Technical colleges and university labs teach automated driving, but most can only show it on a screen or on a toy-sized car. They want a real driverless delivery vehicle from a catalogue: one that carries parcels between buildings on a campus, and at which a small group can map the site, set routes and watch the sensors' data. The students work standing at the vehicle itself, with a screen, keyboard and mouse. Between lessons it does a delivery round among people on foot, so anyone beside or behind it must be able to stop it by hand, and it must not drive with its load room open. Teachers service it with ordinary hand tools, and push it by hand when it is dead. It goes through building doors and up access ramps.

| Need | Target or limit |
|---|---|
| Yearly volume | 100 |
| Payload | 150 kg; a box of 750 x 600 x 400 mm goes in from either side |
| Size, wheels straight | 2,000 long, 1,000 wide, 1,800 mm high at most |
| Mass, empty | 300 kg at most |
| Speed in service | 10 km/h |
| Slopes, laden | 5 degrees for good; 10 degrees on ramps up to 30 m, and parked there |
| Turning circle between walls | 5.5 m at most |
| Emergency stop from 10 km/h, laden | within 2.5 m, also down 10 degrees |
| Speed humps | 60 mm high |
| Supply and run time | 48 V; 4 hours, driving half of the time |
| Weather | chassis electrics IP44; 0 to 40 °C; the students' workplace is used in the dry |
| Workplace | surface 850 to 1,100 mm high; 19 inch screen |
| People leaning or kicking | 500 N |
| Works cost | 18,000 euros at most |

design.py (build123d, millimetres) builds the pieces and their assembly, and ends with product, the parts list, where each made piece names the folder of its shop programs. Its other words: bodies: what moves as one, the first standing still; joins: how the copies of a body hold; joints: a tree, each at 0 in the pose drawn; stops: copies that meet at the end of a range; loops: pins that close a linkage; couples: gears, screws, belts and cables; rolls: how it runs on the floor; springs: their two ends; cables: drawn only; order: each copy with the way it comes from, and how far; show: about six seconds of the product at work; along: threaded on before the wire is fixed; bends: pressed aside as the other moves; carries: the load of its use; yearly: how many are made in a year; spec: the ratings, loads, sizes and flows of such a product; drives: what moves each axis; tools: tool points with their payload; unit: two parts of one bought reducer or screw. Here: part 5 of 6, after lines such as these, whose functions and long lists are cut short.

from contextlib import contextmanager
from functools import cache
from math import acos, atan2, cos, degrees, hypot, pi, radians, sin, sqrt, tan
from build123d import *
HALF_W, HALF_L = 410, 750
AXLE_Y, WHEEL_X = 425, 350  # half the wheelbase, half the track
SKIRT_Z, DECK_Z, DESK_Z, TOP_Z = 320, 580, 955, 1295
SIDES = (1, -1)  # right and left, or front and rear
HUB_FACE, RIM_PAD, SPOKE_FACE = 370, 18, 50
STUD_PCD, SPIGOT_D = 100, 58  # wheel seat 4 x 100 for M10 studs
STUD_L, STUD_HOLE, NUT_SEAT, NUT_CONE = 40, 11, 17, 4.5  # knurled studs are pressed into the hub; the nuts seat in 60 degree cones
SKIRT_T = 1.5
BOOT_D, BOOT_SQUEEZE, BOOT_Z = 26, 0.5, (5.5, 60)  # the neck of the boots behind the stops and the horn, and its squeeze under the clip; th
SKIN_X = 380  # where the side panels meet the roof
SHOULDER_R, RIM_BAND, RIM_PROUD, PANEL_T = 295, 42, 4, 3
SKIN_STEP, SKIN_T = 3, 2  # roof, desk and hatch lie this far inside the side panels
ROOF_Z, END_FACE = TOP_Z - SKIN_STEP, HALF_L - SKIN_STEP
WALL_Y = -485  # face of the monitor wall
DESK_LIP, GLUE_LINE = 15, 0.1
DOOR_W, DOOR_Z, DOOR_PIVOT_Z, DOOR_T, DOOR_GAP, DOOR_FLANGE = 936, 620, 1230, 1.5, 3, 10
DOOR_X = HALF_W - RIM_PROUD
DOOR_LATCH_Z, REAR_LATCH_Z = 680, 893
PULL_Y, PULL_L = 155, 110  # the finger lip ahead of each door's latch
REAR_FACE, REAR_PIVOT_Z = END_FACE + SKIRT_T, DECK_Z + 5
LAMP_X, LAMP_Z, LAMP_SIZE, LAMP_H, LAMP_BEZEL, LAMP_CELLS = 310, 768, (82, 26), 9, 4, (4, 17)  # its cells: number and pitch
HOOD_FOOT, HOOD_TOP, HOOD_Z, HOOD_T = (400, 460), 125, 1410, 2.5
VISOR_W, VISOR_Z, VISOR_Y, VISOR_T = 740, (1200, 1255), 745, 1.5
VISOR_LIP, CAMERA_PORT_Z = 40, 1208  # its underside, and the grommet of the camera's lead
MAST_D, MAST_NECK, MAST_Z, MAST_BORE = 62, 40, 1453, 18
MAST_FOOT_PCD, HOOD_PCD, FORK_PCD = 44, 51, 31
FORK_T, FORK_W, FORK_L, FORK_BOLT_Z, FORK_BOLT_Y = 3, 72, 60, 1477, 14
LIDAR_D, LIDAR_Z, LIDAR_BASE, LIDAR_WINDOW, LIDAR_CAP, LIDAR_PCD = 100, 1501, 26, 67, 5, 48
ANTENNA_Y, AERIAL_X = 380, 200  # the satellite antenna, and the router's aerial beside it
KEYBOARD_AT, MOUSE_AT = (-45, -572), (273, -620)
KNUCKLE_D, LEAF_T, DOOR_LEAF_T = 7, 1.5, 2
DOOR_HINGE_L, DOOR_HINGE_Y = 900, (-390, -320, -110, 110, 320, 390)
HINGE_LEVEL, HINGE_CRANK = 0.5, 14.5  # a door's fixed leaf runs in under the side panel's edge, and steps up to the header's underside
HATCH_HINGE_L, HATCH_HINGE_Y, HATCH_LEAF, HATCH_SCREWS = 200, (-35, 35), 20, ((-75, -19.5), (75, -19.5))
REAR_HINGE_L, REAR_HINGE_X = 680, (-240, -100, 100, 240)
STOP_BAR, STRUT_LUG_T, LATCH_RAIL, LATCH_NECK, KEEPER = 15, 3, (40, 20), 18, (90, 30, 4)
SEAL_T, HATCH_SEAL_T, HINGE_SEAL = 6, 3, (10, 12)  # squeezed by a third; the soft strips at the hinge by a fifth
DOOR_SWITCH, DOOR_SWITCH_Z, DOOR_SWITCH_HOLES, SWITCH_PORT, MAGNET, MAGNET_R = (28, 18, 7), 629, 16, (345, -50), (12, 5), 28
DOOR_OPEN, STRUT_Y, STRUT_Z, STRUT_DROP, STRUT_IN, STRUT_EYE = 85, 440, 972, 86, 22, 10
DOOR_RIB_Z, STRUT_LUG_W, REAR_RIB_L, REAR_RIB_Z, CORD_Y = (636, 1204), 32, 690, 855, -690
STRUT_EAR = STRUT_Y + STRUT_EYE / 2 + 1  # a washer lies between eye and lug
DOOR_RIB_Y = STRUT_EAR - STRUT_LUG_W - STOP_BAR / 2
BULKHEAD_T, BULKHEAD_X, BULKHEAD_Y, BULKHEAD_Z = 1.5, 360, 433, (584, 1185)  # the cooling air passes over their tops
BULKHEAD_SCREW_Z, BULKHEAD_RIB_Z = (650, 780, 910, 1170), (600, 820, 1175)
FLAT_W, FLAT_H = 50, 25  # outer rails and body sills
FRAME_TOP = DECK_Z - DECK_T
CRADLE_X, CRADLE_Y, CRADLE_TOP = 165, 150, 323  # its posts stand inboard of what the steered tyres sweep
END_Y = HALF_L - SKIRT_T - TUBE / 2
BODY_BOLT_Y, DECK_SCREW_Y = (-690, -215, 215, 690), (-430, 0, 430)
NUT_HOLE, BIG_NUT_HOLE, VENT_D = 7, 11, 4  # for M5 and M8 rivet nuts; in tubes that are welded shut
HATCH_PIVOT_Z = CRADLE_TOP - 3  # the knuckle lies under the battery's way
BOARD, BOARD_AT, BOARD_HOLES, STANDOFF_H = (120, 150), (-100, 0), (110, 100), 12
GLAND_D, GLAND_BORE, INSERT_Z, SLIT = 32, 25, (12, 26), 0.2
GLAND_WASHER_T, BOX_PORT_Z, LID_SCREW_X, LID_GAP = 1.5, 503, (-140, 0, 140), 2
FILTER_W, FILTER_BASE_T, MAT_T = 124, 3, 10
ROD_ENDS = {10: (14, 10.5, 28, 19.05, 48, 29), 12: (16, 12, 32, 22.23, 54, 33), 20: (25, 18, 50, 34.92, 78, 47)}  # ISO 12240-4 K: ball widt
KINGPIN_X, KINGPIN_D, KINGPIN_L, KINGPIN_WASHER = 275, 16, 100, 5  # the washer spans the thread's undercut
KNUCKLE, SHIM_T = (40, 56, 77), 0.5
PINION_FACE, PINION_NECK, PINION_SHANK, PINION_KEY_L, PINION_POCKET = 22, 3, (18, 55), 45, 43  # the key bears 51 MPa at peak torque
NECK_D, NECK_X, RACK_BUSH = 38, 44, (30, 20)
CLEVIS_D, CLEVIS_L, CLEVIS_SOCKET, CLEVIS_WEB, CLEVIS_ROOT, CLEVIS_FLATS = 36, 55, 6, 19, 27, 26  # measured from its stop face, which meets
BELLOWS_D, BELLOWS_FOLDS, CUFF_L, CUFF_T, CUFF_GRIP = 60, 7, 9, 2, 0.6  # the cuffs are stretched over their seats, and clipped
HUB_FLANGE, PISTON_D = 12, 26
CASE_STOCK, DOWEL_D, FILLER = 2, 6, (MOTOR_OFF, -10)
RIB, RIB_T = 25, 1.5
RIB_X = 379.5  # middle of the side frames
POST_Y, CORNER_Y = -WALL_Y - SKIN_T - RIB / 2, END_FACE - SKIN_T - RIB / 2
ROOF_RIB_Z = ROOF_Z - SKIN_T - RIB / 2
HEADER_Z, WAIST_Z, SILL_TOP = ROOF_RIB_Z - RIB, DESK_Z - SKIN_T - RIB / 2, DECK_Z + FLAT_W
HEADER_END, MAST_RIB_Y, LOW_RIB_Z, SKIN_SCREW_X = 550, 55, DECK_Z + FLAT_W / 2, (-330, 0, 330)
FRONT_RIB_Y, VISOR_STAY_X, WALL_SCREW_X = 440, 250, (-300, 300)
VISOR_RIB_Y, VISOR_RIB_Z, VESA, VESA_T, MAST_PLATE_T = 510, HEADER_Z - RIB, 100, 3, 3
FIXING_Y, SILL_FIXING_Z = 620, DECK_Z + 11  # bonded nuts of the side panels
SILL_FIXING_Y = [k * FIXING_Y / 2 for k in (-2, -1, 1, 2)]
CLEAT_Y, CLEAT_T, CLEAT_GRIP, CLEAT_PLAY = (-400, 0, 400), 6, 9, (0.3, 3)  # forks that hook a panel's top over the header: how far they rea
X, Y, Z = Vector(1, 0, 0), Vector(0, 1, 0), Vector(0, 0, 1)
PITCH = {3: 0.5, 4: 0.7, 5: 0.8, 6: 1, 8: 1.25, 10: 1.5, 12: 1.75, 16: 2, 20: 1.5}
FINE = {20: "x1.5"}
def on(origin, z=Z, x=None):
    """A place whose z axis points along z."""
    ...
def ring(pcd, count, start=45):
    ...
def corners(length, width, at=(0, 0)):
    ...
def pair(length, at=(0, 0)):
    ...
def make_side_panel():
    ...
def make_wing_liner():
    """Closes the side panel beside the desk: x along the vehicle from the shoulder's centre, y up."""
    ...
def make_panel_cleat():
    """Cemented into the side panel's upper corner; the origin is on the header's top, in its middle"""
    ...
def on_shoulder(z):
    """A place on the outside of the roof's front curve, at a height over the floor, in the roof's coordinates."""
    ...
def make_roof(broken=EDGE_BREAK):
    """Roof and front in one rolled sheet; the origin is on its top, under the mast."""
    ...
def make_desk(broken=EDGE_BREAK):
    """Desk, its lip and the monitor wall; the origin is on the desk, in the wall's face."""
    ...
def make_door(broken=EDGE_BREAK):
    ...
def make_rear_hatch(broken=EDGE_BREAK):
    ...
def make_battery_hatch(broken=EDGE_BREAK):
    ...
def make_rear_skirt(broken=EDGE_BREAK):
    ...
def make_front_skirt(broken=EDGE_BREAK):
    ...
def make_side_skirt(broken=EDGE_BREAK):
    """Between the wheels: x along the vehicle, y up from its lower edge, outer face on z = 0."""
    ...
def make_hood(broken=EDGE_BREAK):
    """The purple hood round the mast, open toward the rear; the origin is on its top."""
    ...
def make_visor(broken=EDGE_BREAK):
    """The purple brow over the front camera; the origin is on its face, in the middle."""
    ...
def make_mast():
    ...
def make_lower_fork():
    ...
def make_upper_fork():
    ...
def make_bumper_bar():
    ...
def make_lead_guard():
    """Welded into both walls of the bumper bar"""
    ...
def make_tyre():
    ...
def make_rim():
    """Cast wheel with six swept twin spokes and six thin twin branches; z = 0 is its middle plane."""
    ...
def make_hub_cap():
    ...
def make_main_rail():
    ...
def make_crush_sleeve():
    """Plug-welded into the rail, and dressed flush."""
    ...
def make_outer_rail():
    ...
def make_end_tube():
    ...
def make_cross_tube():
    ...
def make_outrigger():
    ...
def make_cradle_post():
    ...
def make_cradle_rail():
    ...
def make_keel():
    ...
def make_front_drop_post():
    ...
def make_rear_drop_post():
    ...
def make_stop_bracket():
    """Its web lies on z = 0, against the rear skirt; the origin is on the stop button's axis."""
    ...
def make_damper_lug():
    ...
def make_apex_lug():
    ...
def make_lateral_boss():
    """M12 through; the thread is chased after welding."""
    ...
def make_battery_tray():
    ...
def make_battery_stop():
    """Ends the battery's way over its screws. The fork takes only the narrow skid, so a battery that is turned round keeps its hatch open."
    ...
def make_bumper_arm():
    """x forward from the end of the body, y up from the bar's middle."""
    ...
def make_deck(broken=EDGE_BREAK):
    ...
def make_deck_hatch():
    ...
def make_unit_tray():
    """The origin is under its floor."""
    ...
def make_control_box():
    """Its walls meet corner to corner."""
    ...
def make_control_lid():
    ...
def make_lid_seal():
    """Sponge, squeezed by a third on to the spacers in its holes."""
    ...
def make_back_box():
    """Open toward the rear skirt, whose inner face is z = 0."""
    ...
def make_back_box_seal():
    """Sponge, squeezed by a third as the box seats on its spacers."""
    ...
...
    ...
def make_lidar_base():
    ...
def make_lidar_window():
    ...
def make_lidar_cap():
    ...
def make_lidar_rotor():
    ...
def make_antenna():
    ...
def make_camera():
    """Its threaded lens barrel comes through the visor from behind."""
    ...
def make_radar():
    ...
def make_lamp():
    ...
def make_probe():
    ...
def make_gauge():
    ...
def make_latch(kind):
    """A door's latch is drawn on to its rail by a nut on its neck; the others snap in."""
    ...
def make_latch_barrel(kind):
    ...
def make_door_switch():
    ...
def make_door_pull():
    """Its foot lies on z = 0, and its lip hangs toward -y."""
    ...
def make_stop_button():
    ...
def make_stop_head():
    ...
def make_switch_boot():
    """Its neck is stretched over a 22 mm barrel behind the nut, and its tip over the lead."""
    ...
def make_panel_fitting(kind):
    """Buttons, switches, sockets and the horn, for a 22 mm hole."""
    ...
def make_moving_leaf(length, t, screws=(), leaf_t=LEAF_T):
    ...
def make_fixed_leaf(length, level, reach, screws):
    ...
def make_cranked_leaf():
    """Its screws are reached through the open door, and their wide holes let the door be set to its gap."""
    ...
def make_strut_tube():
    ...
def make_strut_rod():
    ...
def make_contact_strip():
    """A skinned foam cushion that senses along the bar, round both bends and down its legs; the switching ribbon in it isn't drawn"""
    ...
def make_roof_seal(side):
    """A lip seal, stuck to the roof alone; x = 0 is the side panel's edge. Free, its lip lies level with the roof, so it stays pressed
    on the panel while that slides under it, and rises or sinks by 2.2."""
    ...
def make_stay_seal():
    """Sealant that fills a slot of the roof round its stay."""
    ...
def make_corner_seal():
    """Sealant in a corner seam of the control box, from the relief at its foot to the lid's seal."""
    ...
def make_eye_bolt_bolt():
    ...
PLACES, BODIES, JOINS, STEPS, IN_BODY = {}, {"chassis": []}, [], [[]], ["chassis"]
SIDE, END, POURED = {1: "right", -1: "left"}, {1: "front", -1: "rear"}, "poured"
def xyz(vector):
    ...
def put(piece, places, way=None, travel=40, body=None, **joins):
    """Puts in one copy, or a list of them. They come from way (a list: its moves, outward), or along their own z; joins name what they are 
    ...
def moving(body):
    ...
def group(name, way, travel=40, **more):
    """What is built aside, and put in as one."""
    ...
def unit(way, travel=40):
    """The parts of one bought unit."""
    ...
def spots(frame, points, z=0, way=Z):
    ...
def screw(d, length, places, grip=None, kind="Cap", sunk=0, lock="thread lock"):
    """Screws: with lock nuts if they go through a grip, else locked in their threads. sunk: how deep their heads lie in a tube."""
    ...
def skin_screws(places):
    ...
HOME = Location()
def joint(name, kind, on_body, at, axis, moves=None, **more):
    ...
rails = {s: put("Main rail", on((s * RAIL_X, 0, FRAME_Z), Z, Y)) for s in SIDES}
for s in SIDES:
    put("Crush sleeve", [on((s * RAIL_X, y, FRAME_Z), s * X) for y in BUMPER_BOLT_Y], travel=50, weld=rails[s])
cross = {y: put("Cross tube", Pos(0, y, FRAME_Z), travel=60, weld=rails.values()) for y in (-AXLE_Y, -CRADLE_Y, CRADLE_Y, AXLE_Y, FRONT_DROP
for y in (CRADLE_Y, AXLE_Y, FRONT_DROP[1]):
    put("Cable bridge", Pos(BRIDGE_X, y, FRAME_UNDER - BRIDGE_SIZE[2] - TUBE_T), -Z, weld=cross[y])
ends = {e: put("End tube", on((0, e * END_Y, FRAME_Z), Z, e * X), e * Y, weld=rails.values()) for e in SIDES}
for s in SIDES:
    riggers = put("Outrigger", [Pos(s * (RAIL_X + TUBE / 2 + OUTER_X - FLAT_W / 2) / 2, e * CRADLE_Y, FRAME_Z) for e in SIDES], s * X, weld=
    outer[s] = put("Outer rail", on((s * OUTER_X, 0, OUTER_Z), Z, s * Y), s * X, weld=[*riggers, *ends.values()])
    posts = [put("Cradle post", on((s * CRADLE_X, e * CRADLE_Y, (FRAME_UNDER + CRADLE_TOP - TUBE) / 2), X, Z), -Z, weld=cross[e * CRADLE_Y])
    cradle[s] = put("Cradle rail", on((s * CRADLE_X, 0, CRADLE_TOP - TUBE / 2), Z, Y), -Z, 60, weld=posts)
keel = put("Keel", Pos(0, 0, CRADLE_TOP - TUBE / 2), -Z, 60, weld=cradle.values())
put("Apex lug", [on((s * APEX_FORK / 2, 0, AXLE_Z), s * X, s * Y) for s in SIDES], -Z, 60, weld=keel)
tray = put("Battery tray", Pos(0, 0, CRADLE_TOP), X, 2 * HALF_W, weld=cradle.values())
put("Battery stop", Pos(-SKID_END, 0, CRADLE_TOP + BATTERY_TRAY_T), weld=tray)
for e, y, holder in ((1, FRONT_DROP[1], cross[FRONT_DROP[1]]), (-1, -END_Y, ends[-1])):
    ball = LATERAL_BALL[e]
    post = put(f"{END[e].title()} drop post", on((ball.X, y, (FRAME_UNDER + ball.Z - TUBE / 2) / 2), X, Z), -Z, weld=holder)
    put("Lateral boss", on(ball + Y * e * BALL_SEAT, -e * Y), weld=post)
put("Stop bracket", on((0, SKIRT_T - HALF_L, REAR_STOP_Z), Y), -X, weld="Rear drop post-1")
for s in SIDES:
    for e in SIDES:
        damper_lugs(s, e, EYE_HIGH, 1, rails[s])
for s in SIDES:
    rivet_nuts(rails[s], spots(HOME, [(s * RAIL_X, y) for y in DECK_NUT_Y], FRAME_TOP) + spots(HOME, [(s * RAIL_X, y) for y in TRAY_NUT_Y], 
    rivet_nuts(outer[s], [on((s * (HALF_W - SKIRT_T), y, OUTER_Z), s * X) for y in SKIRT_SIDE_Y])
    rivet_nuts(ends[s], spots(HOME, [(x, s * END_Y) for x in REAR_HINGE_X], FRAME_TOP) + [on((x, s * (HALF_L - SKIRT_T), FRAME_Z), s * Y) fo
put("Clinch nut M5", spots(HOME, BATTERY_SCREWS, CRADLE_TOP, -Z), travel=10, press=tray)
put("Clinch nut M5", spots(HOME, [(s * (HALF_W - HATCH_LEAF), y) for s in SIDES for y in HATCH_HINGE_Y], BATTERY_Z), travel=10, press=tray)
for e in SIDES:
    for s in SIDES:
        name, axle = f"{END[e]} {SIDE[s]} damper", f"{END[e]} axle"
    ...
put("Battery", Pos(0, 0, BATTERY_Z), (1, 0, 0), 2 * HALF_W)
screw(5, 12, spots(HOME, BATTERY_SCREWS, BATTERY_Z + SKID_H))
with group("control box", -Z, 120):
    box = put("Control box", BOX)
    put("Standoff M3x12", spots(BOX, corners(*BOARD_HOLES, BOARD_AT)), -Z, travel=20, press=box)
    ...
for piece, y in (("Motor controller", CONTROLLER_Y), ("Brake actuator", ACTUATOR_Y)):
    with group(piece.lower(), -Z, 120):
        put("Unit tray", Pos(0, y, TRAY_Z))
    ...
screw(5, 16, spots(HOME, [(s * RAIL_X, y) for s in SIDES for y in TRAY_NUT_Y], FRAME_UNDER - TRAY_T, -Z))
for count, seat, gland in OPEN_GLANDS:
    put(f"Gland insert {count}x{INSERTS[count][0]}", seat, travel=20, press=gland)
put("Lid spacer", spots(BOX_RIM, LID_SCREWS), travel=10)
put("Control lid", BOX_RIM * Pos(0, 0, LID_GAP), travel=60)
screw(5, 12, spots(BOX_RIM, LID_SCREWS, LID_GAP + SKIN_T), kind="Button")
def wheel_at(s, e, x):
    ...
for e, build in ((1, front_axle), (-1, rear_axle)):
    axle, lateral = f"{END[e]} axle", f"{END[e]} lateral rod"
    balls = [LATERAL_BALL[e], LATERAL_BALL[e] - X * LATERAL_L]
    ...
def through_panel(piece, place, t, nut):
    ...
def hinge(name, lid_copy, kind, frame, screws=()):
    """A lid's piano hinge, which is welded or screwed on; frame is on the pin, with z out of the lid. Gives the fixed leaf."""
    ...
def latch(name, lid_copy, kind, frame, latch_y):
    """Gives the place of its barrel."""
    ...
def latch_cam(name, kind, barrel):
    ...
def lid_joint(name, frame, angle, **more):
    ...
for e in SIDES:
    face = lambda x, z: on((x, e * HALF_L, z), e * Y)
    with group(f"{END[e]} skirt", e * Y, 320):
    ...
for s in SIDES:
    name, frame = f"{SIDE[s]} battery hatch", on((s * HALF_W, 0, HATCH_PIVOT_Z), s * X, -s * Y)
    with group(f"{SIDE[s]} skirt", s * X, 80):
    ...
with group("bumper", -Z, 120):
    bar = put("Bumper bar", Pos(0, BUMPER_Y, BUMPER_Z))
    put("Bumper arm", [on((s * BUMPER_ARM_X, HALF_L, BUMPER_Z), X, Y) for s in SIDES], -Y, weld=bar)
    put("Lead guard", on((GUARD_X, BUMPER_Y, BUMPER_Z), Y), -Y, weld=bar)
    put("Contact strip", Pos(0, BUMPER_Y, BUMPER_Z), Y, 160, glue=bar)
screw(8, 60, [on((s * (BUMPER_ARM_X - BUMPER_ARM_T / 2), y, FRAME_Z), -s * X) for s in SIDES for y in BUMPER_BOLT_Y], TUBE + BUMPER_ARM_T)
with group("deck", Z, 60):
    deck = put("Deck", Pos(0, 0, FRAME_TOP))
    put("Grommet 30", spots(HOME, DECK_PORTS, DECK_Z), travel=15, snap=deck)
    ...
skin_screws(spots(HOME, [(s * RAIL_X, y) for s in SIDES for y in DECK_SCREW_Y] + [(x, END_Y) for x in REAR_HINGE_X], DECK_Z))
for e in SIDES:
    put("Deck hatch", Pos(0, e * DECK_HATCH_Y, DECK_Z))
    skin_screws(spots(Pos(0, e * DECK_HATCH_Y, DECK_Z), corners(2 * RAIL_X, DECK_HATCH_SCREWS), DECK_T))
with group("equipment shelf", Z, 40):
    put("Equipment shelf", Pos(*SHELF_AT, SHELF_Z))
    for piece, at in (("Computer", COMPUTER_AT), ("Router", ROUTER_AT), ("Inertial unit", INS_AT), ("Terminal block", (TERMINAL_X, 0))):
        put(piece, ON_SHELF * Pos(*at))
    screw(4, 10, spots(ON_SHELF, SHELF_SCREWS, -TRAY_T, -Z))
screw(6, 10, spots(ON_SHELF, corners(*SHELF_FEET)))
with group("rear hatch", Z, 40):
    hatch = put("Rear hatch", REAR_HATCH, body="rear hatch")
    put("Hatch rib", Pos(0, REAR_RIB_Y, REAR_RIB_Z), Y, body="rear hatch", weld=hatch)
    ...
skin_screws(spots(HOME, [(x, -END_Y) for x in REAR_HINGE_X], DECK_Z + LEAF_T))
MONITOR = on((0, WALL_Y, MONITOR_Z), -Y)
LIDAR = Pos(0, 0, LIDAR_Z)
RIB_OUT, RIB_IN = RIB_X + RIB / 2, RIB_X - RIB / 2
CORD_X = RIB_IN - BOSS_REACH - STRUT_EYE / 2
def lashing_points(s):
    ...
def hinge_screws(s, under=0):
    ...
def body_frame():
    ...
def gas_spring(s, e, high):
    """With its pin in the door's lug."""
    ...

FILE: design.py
def bulkhead(e):
    frame = on((0, e * BULKHEAD_Y, DECK_Z), -e * Y, e * X)
    with group(f"{END[e]} bulkhead", [-e * Y * 20, Z * (FLAT_W - 2), X * 2 * HALF_W]):
        wall = put("Bulkhead", frame)
        put("Bulkhead rib", [Pos(0, e * (BULKHEAD_Y + BULKHEAD_T + GLUE_LINE + STOP_BAR / 2), z) for z in BULKHEAD_RIB_Z], e * Y, glue=wall)
    for s in SIDES:
        put("Button screw M5x16, thread lock", [on((s * RIB_X, e * (POST_Y - RIB / 2 - BULKHEAD_T), z), -e * Y) for z in BULKHEAD_SCREW_Z], [-e * Y * 25, s * X * 100])


def door(s):
    """Welded and coated as a whole before anything else goes on. It is hung in the finished opening, swung up, and comes off the same way."""
    name, frame = f"{SIDE[s]} door", on((s * DOOR_X, 0, DOOR_PIVOT_Z), s * X, s * Y)
    high = {e: Vector(s * (DOOR_X - STRUT_IN), e * STRUT_Y, DOOR_PIVOT_Z - STRUT_DROP) for e in SIDES}
    behind = lambda depth, y, z, x_dir: on((s * (DOOR_X - DOOR_T - depth), y, z), -s * X, x_dir)
    switch = on((s * (RIB_IN - KEEPER[2]), 0, DOOR_SWITCH_Z), -s * X, Z)
    put("Door switch", switch)
    screw(3, 10, spots(switch, pair(DOOR_SWITCH_HOLES), DOOR_SWITCH[2]), lock="nylon patch")
    with group(name, s * X, 80, turn={"at": xyz(frame.position), "axis": xyz(-s * Y), "angle": DOOR_OPEN}):
        with group(name + " weldment", Z):
            skin = put("Door", frame, body=name)
            ribs = put("Door rib", [behind(STOP_BAR / 2, e * DOOR_RIB_Y, sum(DOOR_RIB_Z) / 2, Z) for e in SIDES], body=name, weld=skin)
            put("Latch rail", behind(STOP_BAR + LATCH_RAIL[1] / 2, 0, DOOR_LATCH_Z, Y), body=name, weld=ribs)
            for e, stiffener in zip(SIDES, ribs):
                put("Strut lug", behind(0, e * STRUT_EAR, high[e].Z, e * Y), body=name, weld=[skin, stiffener])
            leaf = hinge(name, skin, "door", frame)
        put("Door pull", frame * Pos(s * PULL_Y, DOOR_LATCH_Z - DOOR_PIVOT_Z, GLUE_LINE), body=name, glue=skin)
        barrel = latch(name, skin, "door", frame, DOOR_LATCH_Z - DOOR_PIVOT_Z)
        put("Panel nut M18", barrel * on((0, 0, -DOOR_T - STOP_BAR - LATCH_RAIL[1]), -Z), body=name)
        for y, way in ((DOOR_LEAF_T + HINGE_SEAL[0] / 2, Z), (-HINGE_SEAL[0] / 2, -s * X)):
            put("Hinge seal", frame * Pos(0, HINGE_LEVEL + y, DOOR_LEAF_T - HINGE_CRANK), way, glue=leaf)
        for e in SIDES:
            gas_spring(s, e, high[e])
    put("Button screw M5x16, thread lock", hinge_screws(s, DOOR_LEAF_T), [-Z * 25, -s * X * 100, -Z * 700])
    latch_cam(name, "door", barrel)
    for e in SIDES:
        put("Shoulder screw 6x10", on((s * RIB_X, e * (STRUT_Y - STRUT_EYE / 2), STRUT_Z), -e * Y), [-e * Y * 24, -s * X * 100, -Z * 700])
    lid_joint(name, frame, DOOR_OPEN, holds_by=[BODIES[f"{SIDE[s]} front gas spring{part}"][0] for part in ("", " rod")])


def side_panel(s):
    """Hooked over the header, and screwed from inside."""
    fixings = [(e * FIXING_Y, WAIST_Z) for e in SIDES], [(y, SILL_FIXING_Z) for y in (0, *SILL_FIXING_Y)]
    with group(f"{SIDE[s]} side panel", [Z * (CLEAT_GRIP + 1), s * X * 80]):
        panel = put("Side panel", on((s * SKIN_X, 0, DECK_Z), s * X, s * Y))
        for piece, places in zip(("Bonded nut M5x11", "Bonded nut M5x15"), fixings):
            put(piece, [on((s * RIB_OUT, y, z), s * X) for y, z in places], -s * X, glue=panel)
        put("Panel cleat", [on((s * RIB_X, y, HEADER_Z + RIB / 2), -s * Y, s * X) for y in CLEAT_Y], -s * X, glue=panel)
        put("Wing liner", on((s * (SKIN_X - GLUE_LINE - SKIN_T / 2) - SKIN_T / 2, SHOULDER_R - HALF_L, TOP_Z - SHOULDER_R), X, Y), -s * X, glue=panel)
    screw(5, 12, [on((s * (RIB_OUT - RIB_T), 0, SILL_FIXING_Z), -s * X)], sunk=RIB)
    put("Panel screw", [on((s * RIB_OUT, y, z), -s * X) for y, z in fixings[0] + fixings[1] if y], travel=RIB + 13)
    put(f"{SIDE[s].title()} roof seal", Pos(s * SKIN_X, 0, ROOF_Z), (0, 1, 1), glue="Roof-1")


def lidar_mast():
    put("Mast", Pos(0, 0, ROOF_Z))
    screw(5, 16, spots(HOME, ring(MAST_FOOT_PCD, 4), ROOF_Z - SKIN_T - MAST_PLATE_T, -Z))
    put("Hood", Pos(0, 0, HOOD_Z), travel=200)
    screw(4, 10, spots(HOME, ring(HOOD_PCD, 4), HOOD_Z), kind="Button")
    bolts = lambda x: [on((s * x, e * FORK_BOLT_Y, FORK_BOLT_Z), s * X) for s in SIDES for e in SIDES]
    with group("lower fork", Z, 40):
        lower = put("Lower fork", Pos(0, 0, MAST_Z))
        put("Clinch nut M5", [place * Rot(180, 0, 0) for place in bolts(FORK_W / 2 - FORK_T)], travel=10, press=lower)
        put("Grommet 18", Pos(0, 0, MAST_Z + FORK_T), travel=40, snap=lower)
    screw(4, 12, spots(HOME, ring(FORK_PCD, 4), MAST_Z + FORK_T))
    with group("lidar", Z, 60):
        with unit(Z):
            put("Lidar base", LIDAR)
            put("Lidar window", LIDAR)
            put("Lidar cap", LIDAR * Pos(0, 0, LIDAR_BASE + LIDAR_WINDOW))
            put("Lidar rotor", LIDAR, body="lidar")
        put("Upper fork", LIDAR * Rot(180, 0, 0))
        screw(4, 10, spots(LIDAR, ring(LIDAR_PCD, 4), -FORK_T, -Z))
    screw(5, 10, bolts(FORK_W / 2 + FORK_T), kind="Button")
    joint("lidar", "hinge", "chassis", LIDAR.position, Z)


with group("body", Z, 400):
    body_frame()
    put("Shoulder screw 6x10", [on((s * (CORD_X - STRUT_EYE / 2), CORD_Y, WAIST_Z), -s * X) for s in SIDES])
    put("Desk", Pos(0, WALL_Y, DESK_Z), (0, -1, 1))
    skin_screws(spots(HOME, [(x, -CORNER_Y) for x in SKIN_SCREW_X], DESK_Z) + [on((x, WALL_Y, ROOF_RIB_Z), -Y) for x in WALL_SCREW_X])
    plate = MONITOR * on((0, 0, -MONITOR_DEEP), -Z, -X)
    put("Monitor plate", plate)
    skin_screws(spots(plate, MONITOR_PLATE_HOLES, VESA_T))
    put("Monitor", MONITOR)
    screw(4, 10, spots(plate, corners(VESA, VESA), VESA_T), lock="nylon patch")
    with group("roof", (0, 1, 1), 60):
        roof = put("Roof", Pos(0, 0, ROOF_Z))
        put("Grommet 20", Pos(0, 0, ROOF_Z) * on_shoulder(CAMERA_PORT_Z), travel=15, snap=roof)
        through_panel("Antenna", Pos(0, ANTENNA_Y, ROOF_Z), SKIN_T, 12)
        through_panel("Radio aerial", Pos(AERIAL_X, ANTENNA_Y, ROOF_Z), SKIN_T, 12)
        for s in SIDES:
            through_panel("Headlamp", on((s * LAMP_X, END_FACE, LAMP_Z), Y), SKIN_T, 16)
    skin_screws(spots(HOME, [(x, y) for x in SKIN_SCREW_X for y in (-POST_Y, FRONT_RIB_Y)], ROOF_Z) + [on((x, END_FACE, z), Y) for x in SKIN_SCREW_X for z in (WAIST_Z, LOW_RIB_Z)])
    stays = [on((s * VISOR_STAY_X, VISOR_RIB_Y + RIB / 2, VISOR_RIB_Z), Y) for s in SIDES]
    put("Visor stay", stays, travel=150)
    screw(5, 12, [stay * on((0, 0, -RIB_T), -Z) for stay in stays], sunk=RIB)
    put("Stay seal", [Pos(s * VISOR_STAY_X, 0, ROOF_Z) for s in SIDES], POURED, glue=roof)
    CAMERA = on((0, VISOR_Y - VISOR_T, sum(VISOR_Z) / 2), Y)
    with group("visor", Y, 150):
        put("Visor", Pos(0, VISOR_Y, sum(VISOR_Z) / 2))
        put("Camera", CAMERA, -Y, 150)
        put("Panel nut M18", CAMERA * Pos(0, 0, VISOR_T))
    skin_screws([stay * Pos(0, 0, STAY_L + VISOR_T) for stay in stays])
    lidar_mast()
    for s in SIDES:
        side_panel(s)
    for e in SIDES:
        bulkhead(e)
    for s in SIDES:
        put("Lashing eye", lashing_points(s))
        door(s)
screw(8, 20, spots(HOME, [(s * RIB_X, y) for s in SIDES for y in BODY_BOLT_Y], FRAME_TOP - RIB_T, -Z), sunk=FLAT_H)

# ---- Filter, wheels, and what lies on the desk

with group("filter", -Z, 60):
    put("Filter cover", intake, snap=filter_base)
    put("Filter mat", intake * Pos(0, 0, FILTER_BASE_T), Z)
for e in SIDES:
    for s in SIDES:
        frame = wheel_at(s, e, WHEEL_X)
        with moving(f"{END[e]} {SIDE[s]} wheel"):
            with unit(s * X, 160):
                rim = put("Rim", frame)
                put("Tyre", frame)
            put("Wheel nut M10", spots(frame, ring(STUD_PCD, 4), HUB_FACE + RIM_PAD - WHEEL_X))
            put("Hub cap", frame * Pos(0, 0, SPOKE_FACE), snap=rim)
put("Keyboard", Pos(*KEYBOARD_AT, DESK_Z), rests="Desk-1")
put("Mouse pad", Pos(*MOUSE_AT, DESK_Z), rests="Desk-1")
put("Mouse", Pos(*MOUSE_AT, DESK_Z + 3), rests="Mouse pad-1")


def copies(piece, shape):
    return [place * shape for place in PLACES[piece]]


if __name__ == "__main__":
    assembly = Compound(children=[
        *copies("Main rail", make_main_rail()),  # Main rail
        *copies("Crush sleeve", make_crush_sleeve()),  # Crush sleeve
        *copies("Cross tube", make_cross_tube()),  # Cross tube
        *copies("Cable bridge", make_cable_bridge()),  # Cable bridge
        *copies("End tube", make_end_tube()),  # End tube
        *copies("Outrigger", make_outrigger()),  # Outrigger
        *copies("Outer rail", make_outer_rail()),  # Outer rail
        *copies("Cradle post", make_cradle_post()),  # Cradle post
        *copies("Cradle rail", make_cradle_rail()),  # Cradle rail
        *copies("Keel", make_keel()),  # Keel
        *copies("Apex lug", make_apex_lug()),  # Apex lug
        *copies("Battery tray", make_battery_tray()),  # Battery tray
        *copies("Battery stop", make_battery_stop()),  # Battery stop
        *copies("Front drop post", make_front_drop_post()),  # Front drop post
        *copies("Lateral boss", make_lateral_boss()),  # Lateral boss
        *copies("Rear drop post", make_rear_drop_post()),  # Rear drop post
        *copies("Stop bracket", make_stop_bracket()),  # Stop bracket
        *copies("Damper lug", make_damper_lug()),  # Damper lug
        *copies("Rivet nut M5", make_rivet_nut(5, NUT_HOLE, 12)),  # Rivet nut M5
        *copies("Clinch nut M5", make_clinch_nut()),  # Clinch nut M5
        *copies("Damper body", make_damper_body()),  # Damper body
        *copies("Damper ball", make_damper_ball()),  # Damper ball
        *copies("Spring", make_spring()),  # Spring
        *copies("Damper rod", make_damper_rod()),  # Damper rod
        *copies("Damper buffer", make_damper_buffer()),  # Damper buffer
        *copies("Cap screw M10x45", make_cap_screw(10, 45)),  # Cap screw M10x45
        *copies("Lock nut M10", make_lock_nut(10)),  # Lock nut M10
        *copies("Battery", make_battery()),  # Battery
        *copies("Cap screw M5x12, thread lock", make_cap_screw(5, 12)),  # Cap screw M5x12, thread lock
        *copies("Control box", make_control_box()),  # Control box
        *copies("Standoff M3x12", make_ring(3, 4.2, 0, STANDOFF_H)),  # Standoff M3x12
        *copies("Grommet 24", make_grommet("Grommet 24")),  # Grommet 24
        *copies("Control board", make_control_board()),  # Control board
        *copies("Cap screw M3x10, nylon patch", make_cap_screw(3, 10)),  # Cap screw M3x10, nylon patch
        *copies("Converter 24 V", make_converter()),  # Converter 24 V
        *copies("Converter 12 V", make_converter()),  # Converter 12 V
        *copies("Contactor", make_contactor()),  # Contactor
        *copies("Fuse block", make_fuse_block()),  # Fuse block
        *copies("Lid seal", make_lid_seal()),  # Lid seal
        *copies("Corner seal", make_corner_seal()),  # Corner seal
        *copies("Gland washer", make_ring(GLAND_D, GLAND_D + 5, 0, GLAND_WASHER_T)),  # Gland washer
        *copies("Cable gland", make_cable_gland()),  # Cable gland
        *copies("Gland insert 6x5", make_gland_insert(6)),  # Gland insert 6x5
        *copies("Gland insert 4x5", make_gland_insert(4)),  # Gland insert 4x5
        *copies("Gland insert 2x7", make_gland_insert(2)),  # Gland insert 2x7
        *copies("Panel nut M32", make_panel_nut(GLAND_D)),  # Panel nut M32
        *copies("Lid spacer", make_ring(5.3, 8, 0, LID_GAP)),  # Lid spacer
        *copies("Control lid", make_control_lid()),  # Control lid
        *copies("Button screw M5x12, thread lock", make_button_screw(5, 12)),  # Button screw M5x12, thread lock
        *copies("Unit tray", make_unit_tray()),  # Unit tray
        *copies("Cable clamp", make_cable_clamp()),  # Cable clamp
        *copies("Cap screw M5x40", make_cap_screw(5, 40)),  # Cap screw M5x40
        *copies("Lock nut M5", make_lock_nut(5)),  # Lock nut M5
        *copies("Motor controller", make_motor_controller()),  # Motor controller
        *copies("Brake actuator", make_brake_actuator()),  # Brake actuator
        *copies("Cap screw M5x16, thread lock", make_cap_screw(5, 16)),  # Cap screw M5x16, thread lock
        *copies("Lateral rod", make_lateral_rod()),  # Lateral rod
        *copies("Rod end M12", make_rod_end(12)),  # Rod end M12
        *copies("Rod end ball M12", make_rod_end_ball(12)),  # Rod end ball M12
        *copies("Jam nut M12", make_jam_nut(12)),  # Jam nut M12
        *copies("Cap screw M12x35, thread lock", make_cap_screw(12, 35)),  # Cap screw M12x35, thread lock
        *copies("Front beam", make_front_beam()),  # Front beam
        *copies("Yoke", make_yoke()),  # Yoke
        *copies("Axle arm", make_axle_arm()),  # Axle arm
        *copies("Arm sleeve", make_arm_sleeve()),  # Arm sleeve
        *copies("Rack shelf", make_rack_shelf()),  # Rack shelf
        *copies("Apex block", make_apex_block()),  # Apex block
        *copies("Rod end M20", make_rod_end(20)),  # Rod end M20
        *copies("Rod end ball M20", make_rod_end_ball(20)),  # Rod end ball M20
        *copies("Jam nut M20x1.5", make_jam_nut(20)),  # Jam nut M20x1.5
        *copies("Jam nut M16", make_jam_nut(16)),  # Jam nut M16
        *copies("Apex plate", make_apex_plate()),  # Apex plate
        *copies("Cap screw M8x50", make_cap_screw(8, 50)),  # Cap screw M8x50
        *copies("Lock nut M8", make_lock_nut(8)),  # Lock nut M8
        *copies("Rack housing", make_rack_housing()),  # Rack housing
        *copies("Rack", make_rack()),  # Rack
        *copies("Rack bush", make_rack_bush()),  # Rack bush
        *copies("Rack pad", make_rack_pad()),  # Rack pad
        *copies("Set screw M16x25", make_set_screw(16, 25)),  # Set screw M16x25
        *copies("Rack end", make_rack_end()),  # Rack end
        *copies("Rack bellows", make_bellows()),  # Rack bellows
        *copies("Rack bellows cuff", make_ring(CLEVIS_D - CUFF_GRIP, CLEVIS_D + 2 * CUFF_T, 0, CUFF_L)),  # Rack bellows cuff
        *copies("Ear clip 42", make_ear_clip(NECK_D + 2 * CUFF_T)),  # Ear clip 42
        *copies("Ear clip 40", make_ear_clip(CLEVIS_D + 2 * CUFF_T)),  # Ear clip 40
        *copies("Key 6x6x45", make_key(6, PINION_KEY_L)),  # Key 6x6x45
        *copies("Cap screw M6x40, thread lock", make_cap_screw(6, 40)),  # Cap screw M6x40, thread lock
        *copies("Steering motor", make_steering_motor()),  # Steering motor
        *copies("Steering motor shaft", make_steering_shaft()),  # Steering motor shaft
        *copies("Steering pinion", make_steering_pinion()),  # Steering pinion
        *copies("Large washer M6", make_ring(6.4, 30, 0, 2)),  # Large washer M6
        *copies("Cap screw M6x16, thread lock", make_cap_screw(6, 16)),  # Cap screw M6x16, thread lock
        *copies("Knuckle block", make_knuckle_block()),  # Knuckle block
        *copies("Kingpin bush", make_kingpin_bush()),  # Kingpin bush
        *copies("Right knuckle plate", make_right_knuckle_plate()),  # Right knuckle plate
        *copies("Stub axle", make_stub_axle()),  # Stub axle
        *copies("Cap screw M8x35, thread lock", make_cap_screw(8, 35)),  # Cap screw M8x35, thread lock
        *copies("Kingpin shim", make_ring(16.1, 28, 0, SHIM_T)),  # Kingpin shim
        *copies("Kingpin", make_shoulder_screw(KINGPIN_D, KINGPIN_L, 12, 18, 24, 11)),  # Kingpin
        *copies("Thick washer M12", make_ring(13, 35, 0, KINGPIN_WASHER)),  # Thick washer M12
        *copies("Nut M12, thread lock", make_nut(12)),  # Nut M12, thread lock
        *copies("Front hub", make_front_hub()),  # Front hub
        *copies("Wheel stud M10", make_wheel_stud()),  # Wheel stud M10
        *copies("Brake disc", make_brake_disc()),  # Brake disc
        *copies("Button screw M6x16, thread lock", make_button_screw(6, 16)),  # Button screw M6x16, thread lock
        *copies("Bearing 6204 inner ring", make_bearing_ring("6204", False)),  # Bearing 6204 inner ring
        *copies("Bearing 6204 outer ring", make_bearing_ring("6204", True)),  # Bearing 6204 outer ring
        *copies("Bearing spacer", make_bearing_spacer()),  # Bearing spacer
        *copies("Small washer M16", make_ring(17, 28, 0, 2.5)),  # Small washer M16
        *copies("Lock nut M16", make_lock_nut(16)),  # Lock nut M16
        *copies("Brake caliper", make_caliper()),  # Brake caliper
        *copies("Cap screw M8x20, thread lock", make_cap_screw(8, 20)),  # Cap screw M8x20, thread lock
        *copies("Ball spacer", make_ball_spacer()),  # Ball spacer
        *copies("Tie rod", make_tie_rod()),  # Tie rod
        *copies("Rod end M10", make_rod_end(10)),  # Rod end M10
        *copies("Rod end ball M10", make_rod_end_ball(10)),  # Rod end ball M10
        *copies("Jam nut M10", make_jam_nut(10)),  # Jam nut M10
        *copies("Cap screw M10x40", make_cap_screw(10, 40)),  # Cap screw M10x40
        *copies("Left knuckle plate", make_left_knuckle_plate()),  # Left knuckle plate
        *copies("Cap screw M20x70", make_cap_screw(20, 70)),  # Cap screw M20x70
        *copies("Lock nut M20", make_lock_nut(20)),  # Lock nut M20

        *copies("Left gear case", make_left_gear_case()),  # Left gear case
        *copies("Drive motor stator", make_drive_motor_stator()),  # Drive motor stator
        *copies("Drive motor rotor", make_drive_motor_rotor()),  # Drive motor rotor
        *copies("Motor pinion", make_motor_pinion()),  # Motor pinion
        *copies("Key 6x6x14", make_key(6, 14)),  # Key 6x6x14
        *copies("Parking brake", make_parking_brake()),  # Parking brake
        *copies("Parking brake disc", make_parking_brake_disc()),  # Parking brake disc
        *copies("Parking brake lever", make_parking_brake_lever()),  # Parking brake lever
        *copies("Cap screw M6x55, thread lock", make_cap_screw(6, 55)),  # Cap screw M6x55, thread lock
        *copies("Cap screw M8x25, thread lock", make_cap_screw(8, 25)),  # Cap screw M8x25, thread lock
        *copies("Cap screw M6x60, thread lock", make_cap_screw(6, 60)),  # Cap screw M6x60, thread lock
        *copies("Cap screw M6x20, thread lock", make_cap_screw(6, 20)),  # Cap screw M6x20, thread lock
        *copies("Layshaft", make_layshaft()),  # Layshaft
        *copies("Key 6x6x22", make_key(6, 22)),  # Key 6x6x22
        *copies("Lay gear", make_lay_gear()),  # Lay gear
        *copies("Lay spacer", make_lay_spacer()),  # Lay spacer
        *copies("Bearing 6203 inner ring", make_bearing_ring("6203", False)),  # Bearing 6203 inner ring
        *copies("Bearing 6203 outer ring", make_bearing_ring("6203", True)),  # Bearing 6203 outer ring
        *copies("Differential case", make_differential_case()),  # Differential case
        *copies("Differential planet", make_differential_planet()),  # Differential planet
        *copies("Differential side gear", make_differential_side_gear()),  # Differential side gear
        *copies("Final gear", make_final_gear()),  # Final gear
        *copies("Cap screw M6x30, thread lock", make_cap_screw(6, 30)),  # Cap screw M6x30, thread lock
        *copies("Bearing 6006 inner ring", make_bearing_ring("6006", False)),  # Bearing 6006 inner ring
        *copies("Bearing 6006 outer ring", make_bearing_ring("6006", True)),  # Bearing 6006 outer ring
        *copies("Dowel 6x16", make_dowel(DOWEL_D, 16)),  # Dowel 6x16
        *copies("Right gear case", make_right_gear_case()),  # Right gear case
        *copies("Filler plug", make_filler_plug()),  # Filler plug
        *copies("Axle flange", make_axle_flange()),  # Axle flange
        *copies("Right axle tube", make_right_axle_tube()),  # Right axle tube
        *copies("Bearing housing", make_bearing_housing()),  # Bearing housing
        *copies("Shaft seal", make_shaft_seal()),  # Shaft seal
        *copies("Cap screw M8x30, thread lock", make_cap_screw(8, 30)),  # Cap screw M8x30, thread lock
        *copies("Right half shaft", make_right_half_shaft()),  # Right half shaft
        *copies("Bearing 6205 inner ring", make_bearing_ring("6205", False)),  # Bearing 6205 inner ring
        *copies("Bearing 6205 outer ring", make_bearing_ring("6205", True)),  # Bearing 6205 outer ring
        *copies("Retainer plate", make_retainer_plate()),  # Retainer plate
        *copies("Hub spacer", make_hub_spacer()),  # Hub spacer
        *copies("Key 6x6x32", make_key(6, 32)),  # Key 6x6x32
        *copies("Rear hub", make_rear_hub()),  # Rear hub
        *copies("Washer M16", make_ring(17, 30, 0, 3)),  # Washer M16
        *copies("Left axle tube", make_left_axle_tube()),  # Left axle tube
        *copies("Left half shaft", make_left_half_shaft()),  # Left half shaft
        *copies("Lateral spacer", make_lateral_spacer()),  # Lateral spacer
        *copies("Cap screw M12x50, thread lock", make_cap_screw(12, 50)),  # Cap screw M12x50, thread lock
        *copies("Bumper bar", make_bumper_bar()),  # Bumper bar
        *copies("Bumper arm", make_bumper_arm()),  # Bumper arm
        *copies("Lead guard", make_lead_guard()),  # Lead guard
        *copies("Contact strip", make_contact_strip()),  # Contact strip
        *copies("Cap screw M8x60", make_cap_screw(8, 60)),  # Cap screw M8x60
        *copies("Front skirt", make_front_skirt()),  # Front skirt
        *copies("Button screw M5x16, thread lock", make_button_screw(5, 16)),  # Button screw M5x16, thread lock
        *copies("Ultrasonic probe", make_probe()),  # Ultrasonic probe
        *copies("Radar", make_radar()),  # Radar
        *copies("Button screw M5x10, thread lock", make_button_screw(5, 10)),  # Button screw M5x10, thread lock
        *copies("Rear skirt", make_rear_skirt()),  # Rear skirt
        *copies("Charge socket", make_panel_fitting("socket")),  # Charge socket
        *copies("Panel nut M22", make_panel_nut(22)),  # Panel nut M22
        *copies("Key switch", make_panel_fitting("key")),  # Key switch
        *copies("Power button", make_panel_fitting("button")),  # Power button
        *copies("Service socket", make_panel_fitting("socket")),  # Service socket
        *copies("Battery gauge", make_gauge()),  # Battery gauge
        *copies("Stop button", make_stop_button()),  # Stop button
        *copies("Stop button head", make_stop_head()),  # Stop button head
        *copies("Switch boot", make_switch_boot()),  # Switch boot
        *copies("Ear clip 26", make_ear_clip(BOOT_D)),  # Ear clip 26
        *copies("Horn", make_panel_fitting("horn")),  # Horn
        *copies("Clinch stud M4x12", make_clinch_stud(4, 12)),  # Clinch stud M4x12
        *copies("Back box", make_back_box()),  # Back box
        *copies("Back box seal", make_back_box_seal()),  # Back box seal
        *copies("Twin grommet 20", make_grommet("Twin grommet 20")),  # Twin grommet 20
        *copies("Side skirt", make_side_skirt()),  # Side skirt
        *copies("Hatch stop", make_hatch_stop()),  # Hatch stop
        *copies("Battery hatch", make_battery_hatch()),  # Battery hatch
        *copies("Battery hinge moving leaf", make_moving_leaf(HATCH_HINGE_L, SKIRT_T, HATCH_SCREWS)),  # Battery hinge moving leaf
        *copies("Battery hinge fixed leaf", make_fixed_leaf(HATCH_HINGE_L, HATCH_PIVOT_Z - CRADLE_TOP, HATCH_LEAF, HATCH_HINGE_Y)),  # Battery hinge fixed leaf
        *copies("Button screw M4x10", make_button_screw(4, 10)),  # Button screw M4x10
        *copies("Lock nut M4", make_lock_nut(4)),  # Lock nut M4
        *copies("Battery latch", make_latch("battery")),  # Battery latch
        *copies("Battery latch barrel", make_latch_barrel("battery")),  # Battery latch barrel
        *copies("Battery cam", make_battery_cam()),  # Battery cam
        *copies("Large washer M4", make_ring(4.3, 12, 0, 1)),  # Large washer M4
        *copies("Button screw M4x8, thread lock", make_button_screw(4, 8)),  # Button screw M4x8, thread lock
        *copies("Button screw M5x8, thread lock", make_button_screw(5, 8)),  # Button screw M5x8, thread lock
        *copies("Deck", make_deck()),  # Deck
        *copies("Grommet 30", make_grommet("Grommet 30")),  # Grommet 30
        *copies("Fan", make_fan()),  # Fan
        *copies("Fan guard", make_fan_guard()),  # Fan guard
        *copies("Fan louvre", make_fan_louvre()),  # Fan louvre
        *copies("Filter base", make_filter_base()),  # Filter base
        *copies("Filter cover", make_filter_cover()),  # Filter cover
        *copies("Filter mat", make_disc(FILTER_W, MAT_T)),  # Filter mat
        *copies("Cap screw M4x40", make_cap_screw(4, 40)),  # Cap screw M4x40
        *copies("Cap screw M4x45", make_cap_screw(4, 45)),  # Cap screw M4x45
        *copies("Buffer", make_buffer()),  # Buffer
        *copies("Cap screw M6x10, thread lock", make_cap_screw(6, 10)),  # Cap screw M6x10, thread lock
        *copies("Deck hatch", make_deck_hatch()),  # Deck hatch
        *copies("Equipment shelf", make_equipment_shelf()),  # Equipment shelf
        *copies("Computer", make_computer()),  # Computer
        *copies("Router", make_module(30)),  # Router
        *copies("Inertial unit", make_module(40)),  # Inertial unit
        *copies("Terminal block", make_terminal_block()),  # Terminal block
        *copies("Cap screw M4x10, thread lock", make_cap_screw(4, 10)),  # Cap screw M4x10, thread lock
        *copies("Rear hatch", make_rear_hatch()),  # Rear hatch
        *copies("Hatch rib", make_hatch_rib()),  # Hatch rib
        *copies("Rear hinge moving leaf", make_moving_leaf(REAR_HINGE_L, SKIRT_T)),  # Rear hinge moving leaf
        *copies("Rear hinge fixed leaf", make_fixed_leaf(REAR_HINGE_L, REAR_PIVOT_Z - DECK_Z - LEAF_T, REAR_FACE - END_Y, REAR_HINGE_X)),  # Rear hinge fixed leaf
        *copies("Rear latch", make_latch("rear")),  # Rear latch
        *copies("Rear latch barrel", make_latch_barrel("rear")),  # Rear latch barrel
        *copies("Rear cam", make_rear_cam()),  # Rear cam
        *copies("Tail lamp", make_lamp()),  # Tail lamp
        *copies("Panel nut M16", make_panel_nut(16)),  # Panel nut M16
        *copies("End rib", make_end_rib()),  # End rib
        *copies("Sill", make_sill()),  # Sill
        *copies("Door post", make_door_post()),  # Door post
        *copies("Corner post", make_corner_post()),  # Corner post
        *copies("Waist rail", make_waist_rail()),  # Waist rail
        *copies("Strut boss", make_strut_boss()),  # Strut boss
        *copies("Door keeper", make_door_keeper()),  # Door keeper
        *copies("Header", make_header()),  # Header
        *copies("Wall rib", make_wall_rib()),  # Wall rib
        *copies("Visor rib", make_visor_rib()),  # Visor rib
        *copies("Rear roof rib", make_rear_roof_rib()),  # Rear roof rib
        *copies("Front roof rib", make_front_roof_rib()),  # Front roof rib
        *copies("Mast rib", make_mast_rib()),  # Mast rib
        *copies("Mast plate", make_mast_plate()),  # Mast plate
        *copies("Rivet nut M8", make_rivet_nut(8, BIG_NUT_HOLE, 16)),  # Rivet nut M8
        *copies("Door seal", make_door_seal()),  # Door seal
        *copies("Hatch seal", make_hatch_seal()),  # Hatch seal
        *copies("Shoulder screw 6x10", make_shoulder_screw(6, STRUT_EYE, 5, 9.5, 10, 4.5)),  # Shoulder screw 6x10
        *copies("Desk", make_desk()),  # Desk
        *copies("Monitor plate", make_monitor_plate()),  # Monitor plate
        *copies("Monitor", make_monitor()),  # Monitor
        *copies("Cap screw M4x10, nylon patch", make_cap_screw(4, 10)),  # Cap screw M4x10, nylon patch
        *copies("Roof", make_roof()),  # Roof
        *copies("Grommet 20", make_grommet("Grommet 20")),  # Grommet 20
        *copies("Antenna", make_antenna()),  # Antenna
        *copies("Radio aerial", make_antenna()),  # Radio aerial
        *copies("Panel nut M12", make_panel_nut(12)),  # Panel nut M12
        *copies("Headlamp", make_lamp()),  # Headlamp
        *copies("Visor stay", make_visor_stay()),  # Visor stay
        *copies("Stay seal", make_stay_seal()),  # Stay seal
        *copies("Visor", make_visor()),  # Visor
        *copies("Camera", make_camera()),  # Camera
        *copies("Panel nut M18", make_panel_nut(18)),  # Panel nut M18
        *copies("Mast", make_mast()),  # Mast
        *copies("Hood", make_hood()),  # Hood
        *copies("Button screw M4x10, thread lock", make_button_screw(4, 10)),  # Button screw M4x10, thread lock
        *copies("Lower fork", make_lower_fork()),  # Lower fork
        *copies("Grommet 18", make_grommet("Grommet 18")),  # Grommet 18
        *copies("Cap screw M4x12, thread lock", make_cap_screw(4, 12)),  # Cap screw M4x12, thread lock
        *copies("Lidar base", make_lidar_base()),  # Lidar base
        *copies("Lidar window", make_lidar_window()),  # Lidar window
        *copies("Lidar cap", make_lidar_cap()),  # Lidar cap
        *copies("Lidar rotor", make_lidar_rotor()),  # Lidar rotor
        *copies("Upper fork", make_upper_fork()),  # Upper fork
        *copies("Bulkhead", make_bulkhead()),  # Bulkhead
        *copies("Bulkhead rib", make_hatch_rib()),  # Bulkhead rib
        *copies("Lashing eye", make_eye_bolt_bolt()),  # Lashing eye
        *copies("Door", make_door()),  # Door
        *copies("Door rib", make_door_rib()),  # Door rib
        *copies("Latch rail", make_latch_rail()),  # Latch rail
        *copies("Strut lug", make_strut_lug()),  # Strut lug
        *copies("Door pull", make_door_pull()),  # Door pull
        *copies("Washer M5", make_ring(5.3, 10, 0, 1)),  # Washer M5
        *copies("Nut M5, thread lock", make_nut(5)),  # Nut M5, thread lock
        *copies("Door hinge moving leaf", make_moving_leaf(DOOR_HINGE_L, DOOR_T, leaf_t=DOOR_LEAF_T)),  # Door hinge moving leaf
        *copies("Door hinge fixed leaf", make_cranked_leaf()),  # Door hinge fixed leaf
        *copies("Door latch", make_latch("door")),  # Door latch
        *copies("Door latch barrel", make_latch_barrel("door")),  # Door latch barrel
        *copies("Hinge seal", make_hinge_seal()),  # Hinge seal
        *copies("Door cam", make_door_cam()),  # Door cam
        *copies("Magnet 12x5", make_disc(*MAGNET)),  # Magnet 12x5
        *copies("Door switch", make_door_switch()),  # Door switch
        *copies("Gas spring tube", make_strut_tube()),  # Gas spring tube
        *copies("Gas spring rod", make_strut_rod()),  # Gas spring rod
        *copies("Side panel", make_side_panel()),  # Side panel
        *copies("Bonded nut M5x11", make_bonded_nut(11, 24)),  # Bonded nut M5x11
        *copies("Bonded nut M5x15", make_bonded_nut(15, 16)),  # Bonded nut M5x15
        *copies("Wing liner", make_wing_liner()),  # Wing liner
        *copies("Panel cleat", make_panel_cleat()),  # Panel cleat
        *copies("Panel screw", make_panel_screw()),  # Panel screw
        *copies("Right roof seal", make_roof_seal(1)),  # Right roof seal
        *copies("Left roof seal", make_roof_seal(-1)),  # Left roof seal
        *copies("Rim", make_rim()),  # Rim
        *copies("Tyre", make_tyre()),  # Tyre
        *copies("Wheel nut M10", make_wheel_nut()),  # Wheel nut M10
        *copies("Hub cap", make_hub_cap()),  # Hub cap
        *copies("Keyboard", make_keyboard()),  # Keyboard
        *copies("Mouse pad", make_mouse_pad()),  # Mouse pad
        *copies("Mouse", make_mouse()),  # Mouse
    ])


# ======== Product

STEEL, SHEET, C45, ALLOY, ALU, ALU_SHEET = "mild steel S235", "steel DC01", "steel C45", "alloy steel 42CrMo4", "aluminium 6061-T6", "aluminium 5052-H32"
STRONG = "structural steel S355"
WHITE, BLACK, PURPLE, ZINC = "white paint", "black paint", "#6a35b0 paint", "zinc steel"

MADE = [
    (STEEL, BLACK, ["Main rail", "Crush sleeve", "Arm sleeve", "Cable bridge", "Outer rail", "End tube", "Cross tube", "Outrigger", "Cradle post", "Cradle rail", "Keel", "Front drop post", "Rear drop post", "Damper lug", "Apex lug",
                    "Lateral boss", "Battery tray", "Battery stop", "Bumper bar", "Bumper arm", "Lead guard", "Stop bracket", "Hatch stop", "Axle arm", "Apex plate", "Front beam", "Rack shelf", "Axle flange",
                    "Right axle tube", "Left axle tube", "Bearing housing", "Sill", "Door post", "Corner post", "Header", "Waist rail", "End rib", "Wall rib",
                    "Rear roof rib", "Front roof rib", "Mast rib", "Visor rib", "Mast plate", "Strut boss", "Door keeper"]),
    (SHEET, BLACK, ["Front skirt", "Rear skirt", "Side skirt", "Battery hatch"]),
    (ALU, WHITE, ["Door rib", "Hatch rib", "Latch rail"]),
    (ALU_SHEET, WHITE, ["Roof", "Desk", "Door", "Strut lug", "Rear hatch"]),
    (ALU_SHEET, PURPLE, ["Hood", "Visor"]),
    ("ABS", "white plastic", ["Side panel", "Wing liner", "Panel cleat"]),
    (ALU_SHEET, "aluminium", ["Deck", "Deck hatch", "Bulkhead", "Unit tray", "Control box", "Control lid", "Monitor plate", "Equipment shelf", "Lower fork", "Upper fork"]),
    (ALU, "aluminium", ["Mast", "Visor stay", "Apex block", "Rack housing", "Bulkhead rib"]),
    (STEEL, ZINC, ["Lateral rod", "Lateral spacer", "Tie rod", "Ball spacer", "Retainer plate"]),
    (STRONG, BLACK, ["Yoke"]),
    (STRONG, ZINC, ["Right knuckle plate", "Left knuckle plate", "Door cam", "Rear cam", "Battery cam"]),
    (C45, ZINC, ["Knuckle block", "Front hub", "Rear hub", "Hub spacer", "Rack end"]),
    ("phosphor bronze", "bronze", ["Rack pad"]),
    (C45, "blackened steel", ["Rack"]),
    (C45, "steel", ["Bearing spacer", "Lay spacer"]),
    ("case-hardening steel 16MnCr5", "steel", ["Steering pinion", "Motor pinion", "Lay gear", "Final gear", "Layshaft"]),
    (ALLOY, ZINC, ["Stub axle"]),
    (ALLOY, "blackened steel", ["Right half shaft", "Left half shaft"]),
    ("stainless steel 420", "stainless steel", ["Brake disc"]),
    ("aluminium A356", "aluminium", ["Left gear case", "Right gear case"]),
    ("spring steel", "#c0281e paint", ["Spring"]),
    ("foam", "black rubber", ["Door seal", "Hinge seal", "Hatch seal", "Lid seal", "Back box seal"]),
    ("ABS", "black plastic", ["Back box"]),
    ("FR4", "green plastic", ["Control board"]),
]
PIECES = {name: {"folder": name.lower().replace(" ", "_"), "material": material, "finish": finish} for material, finish, names in MADE for name in names}


def threads(d, starts, way, depth, male=False, pitch=None):
    return [{"male": male, "d": d, "pitch": pitch or PITCH[d], "from": xyz(p), "to": xyz(Vector(p) + way * depth)} for p in starts]


def buy(sold_as, *parts):
    """The parts of one bought unit: name, material, finish, grams, threads."""
    for name, material, finish, grams, *tapped_holes in parts:
        PIECES[name] = {"bought": sold_as, "material": material, "finish": finish, "grams": grams, **({"threads": sum(tapped_holes, [])} if tapped_holes else {})}


STANDARDS = {"Cap screw": "ISO4762", "Button screw": "ISO7380", "Lock nut": "ISO10511", "Jam nut": "ISO4035", "Nut": "ISO4032", "Set screw": "ISO4026", "Washer": "ISO7089",
             "Dowel": "ISO2338", "Clinch nut": "CLINCH", "Clinch stud": "STUD", "Magnet": "MAGNET", "Standoff": "STANDOFF"}
for name in PLACES:
    kind, _, size = name.partition(",")[0].rpartition(" ")
    if kind in STANDARDS:
        PIECES[name] = {"bought": f"{STANDARDS[kind]} {size}", "finish": "zinc flake steel" if kind == "Cap screw" else "stainless steel"}
for size in ("6203", "6204", "6205"):
    PIECES.update({f"Bearing {size} {which} ring": {"bought": f"BEARING {size}"} for which in ("inner", "outer")})

PLASTIC, DARK = "black plastic", "dark grey paint"
O = [(0, 0, 0)]
buy("sealed ball bearing 6006, 30 x 55 x 13", ("Bearing 6006 inner ring", "bearing steel", "steel", 40), ("Bearing 6006 outer ring", "bearing steel", "steel", 76))
for d, length, grams in ((5, 12, 1.6), (8, 16, 5.2)):  # only the inner half of a rivet nut has thread; the outer half is upset behind the wall
    buy(f"blind rivet nut M{d}, small countersunk head", (f"Rivet nut M{d}", ZINC, ZINC, grams, threads(d, O, -Z, length)))
for high in (11, 15):
    buy(f"bonding nut M5 x {high}, with collar and perforated foot", (f"Bonded nut M5x{high}", "stainless steel 304", "stainless steel", 10, threads(5, O, Z, high)))
for d, pitch in ((12, 1), (16, 1), (18, 1), (22, 1), (GLAND_D, 1.5)):
    buy(f"panel nut M{d}x{pitch}, hexagon {d + 4}", (f"Panel nut M{d}", "brass", "nickel", d / 3, threads(d, O, Z, 4, pitch=pitch)))
buy("nylon-insert nut of full height, ISO 7040 M16, class 10", ("Lock nut M16", ZINC, ZINC, 38, threads(16, O, Z, NUTS[16][2])))
buy("hardened washer ISO 7092 M16, 28 x 2.5", ("Small washer M16", ZINC, ZINC, 7.6))
buy("hardened washer DIN 6340 M12, 35 x 5", ("Thick washer M12", ZINC, ZINC, 32))
buy("wheel stud M10x1.25 x 40, knurled 11, class 10.9", ("Wheel stud M10", ZINC, ZINC, 31, threads(10, [(0, 0, -HUB_FLANGE)], -Z, STUD_L - HUB_FLANGE, True, 1.25)))
buy("closed wheel nut M10x1.25, 60 degree cone, class 10", ("Wheel nut M10", "steel", "chrome", 26, threads(10, [(0, 0, -NUT_CONE)], Z, NUT_CONE + 13, pitch=1.25)))
buy("large or penny washer ISO7093 M4, 12 x 1, zinc steel", ("Large washer M4", ZINC, ZINC, 0.8))
buy("penny washer M6, 30 x 2, zinc steel", ("Large washer M6", ZINC, ZINC, 10.6))
for width, length, grams in ((6, 14, 3.6), (6, 22, 5.9), (6, 32, 8.7), (6, 45, 12.4)):
    buy(f"parallel key DIN6885 A {width} x {width} x {length}, steel C45", (f"Key {width}x{width}x{length}", C45, "steel", grams))
buy("shoulder screw ISO 7379, 16 x 100, M12", ("Kingpin", ALLOY, "blackened steel", 208, threads(12, [(0, 0, -KINGPIN_L)], -Z, 18, True)))
buy("shoulder screw ISO 7379, 6 x 10, M5, with thread lock", ("Shoulder screw 6x10", ALLOY, "blackened steel", 6, threads(5, [(0, 0, -STRUT_EYE)], -Z, 9.5, True)))
buy("shim 16 x 28, 0.2 to 1 thick, chosen for the end play", ("Kingpin shim", "steel", "steel", 1.6))
buy("flanged sintered bush 16 x 22 x 16, flange 28 x 3", ("Kingpin bush", "sintered bronze", "bronze", 24))
buy("rotary shaft seal 20 x 35 x 7, type A, nbr", ("Shaft seal", "rubber NBR", "black rubber", 7))
buy("filler plug with breather and sealing ring, M12", ("Filler plug", "brass", "brass", 26, threads(12, O, -Z, 9, True)))
for d, rating, grams in ((10, 14, (37, 17)), (12, 19, (59, 26)), (20, 42.5, (260, 110))):
    buy(f"rod end ISO 12240-4 K, M{d}{FINE.get(d, '')} male, {rating} kN", (f"Rod end M{d}", ZINC, ZINC, grams[0], threads(d, [(0, 0, -ROD_ENDS[d][4])], Z, ROD_ENDS[d][5], True)),
        (f"Rod end ball M{d}", "bearing steel", "chrome", grams[1]))
buy("coil-over damper, 251 between spherical eyes, stroke 60, with a spring aid of 60 N/mm, without coil", ("Damper body", "steel", BLACK, 520), ("Damper rod", "steel", "chrome", 270),
    ("Damper buffer", "foam", "#d8c890 rubber", 30), ("Damper ball", "bearing steel", "steel", 40))
buy("alloy wheel 12 x 3.5, 4 x 100, with tubeless tyre 130/70-12", ("Rim", "aluminium A356", "aluminium", 2900), ("Tyre", "rubber", "black rubber", 3500))
PIECES["Rim"]["inside"] = BLACK
buy("wheel centre cap 58", ("Hub cap", "ABS", "chrome", 18))
buy("hydraulic brake caliper, two pistons of 26, with pads", ("Brake caliper", "aluminium", BLACK, 480, threads(8, CALIPER_HOLES, Z, 16)))
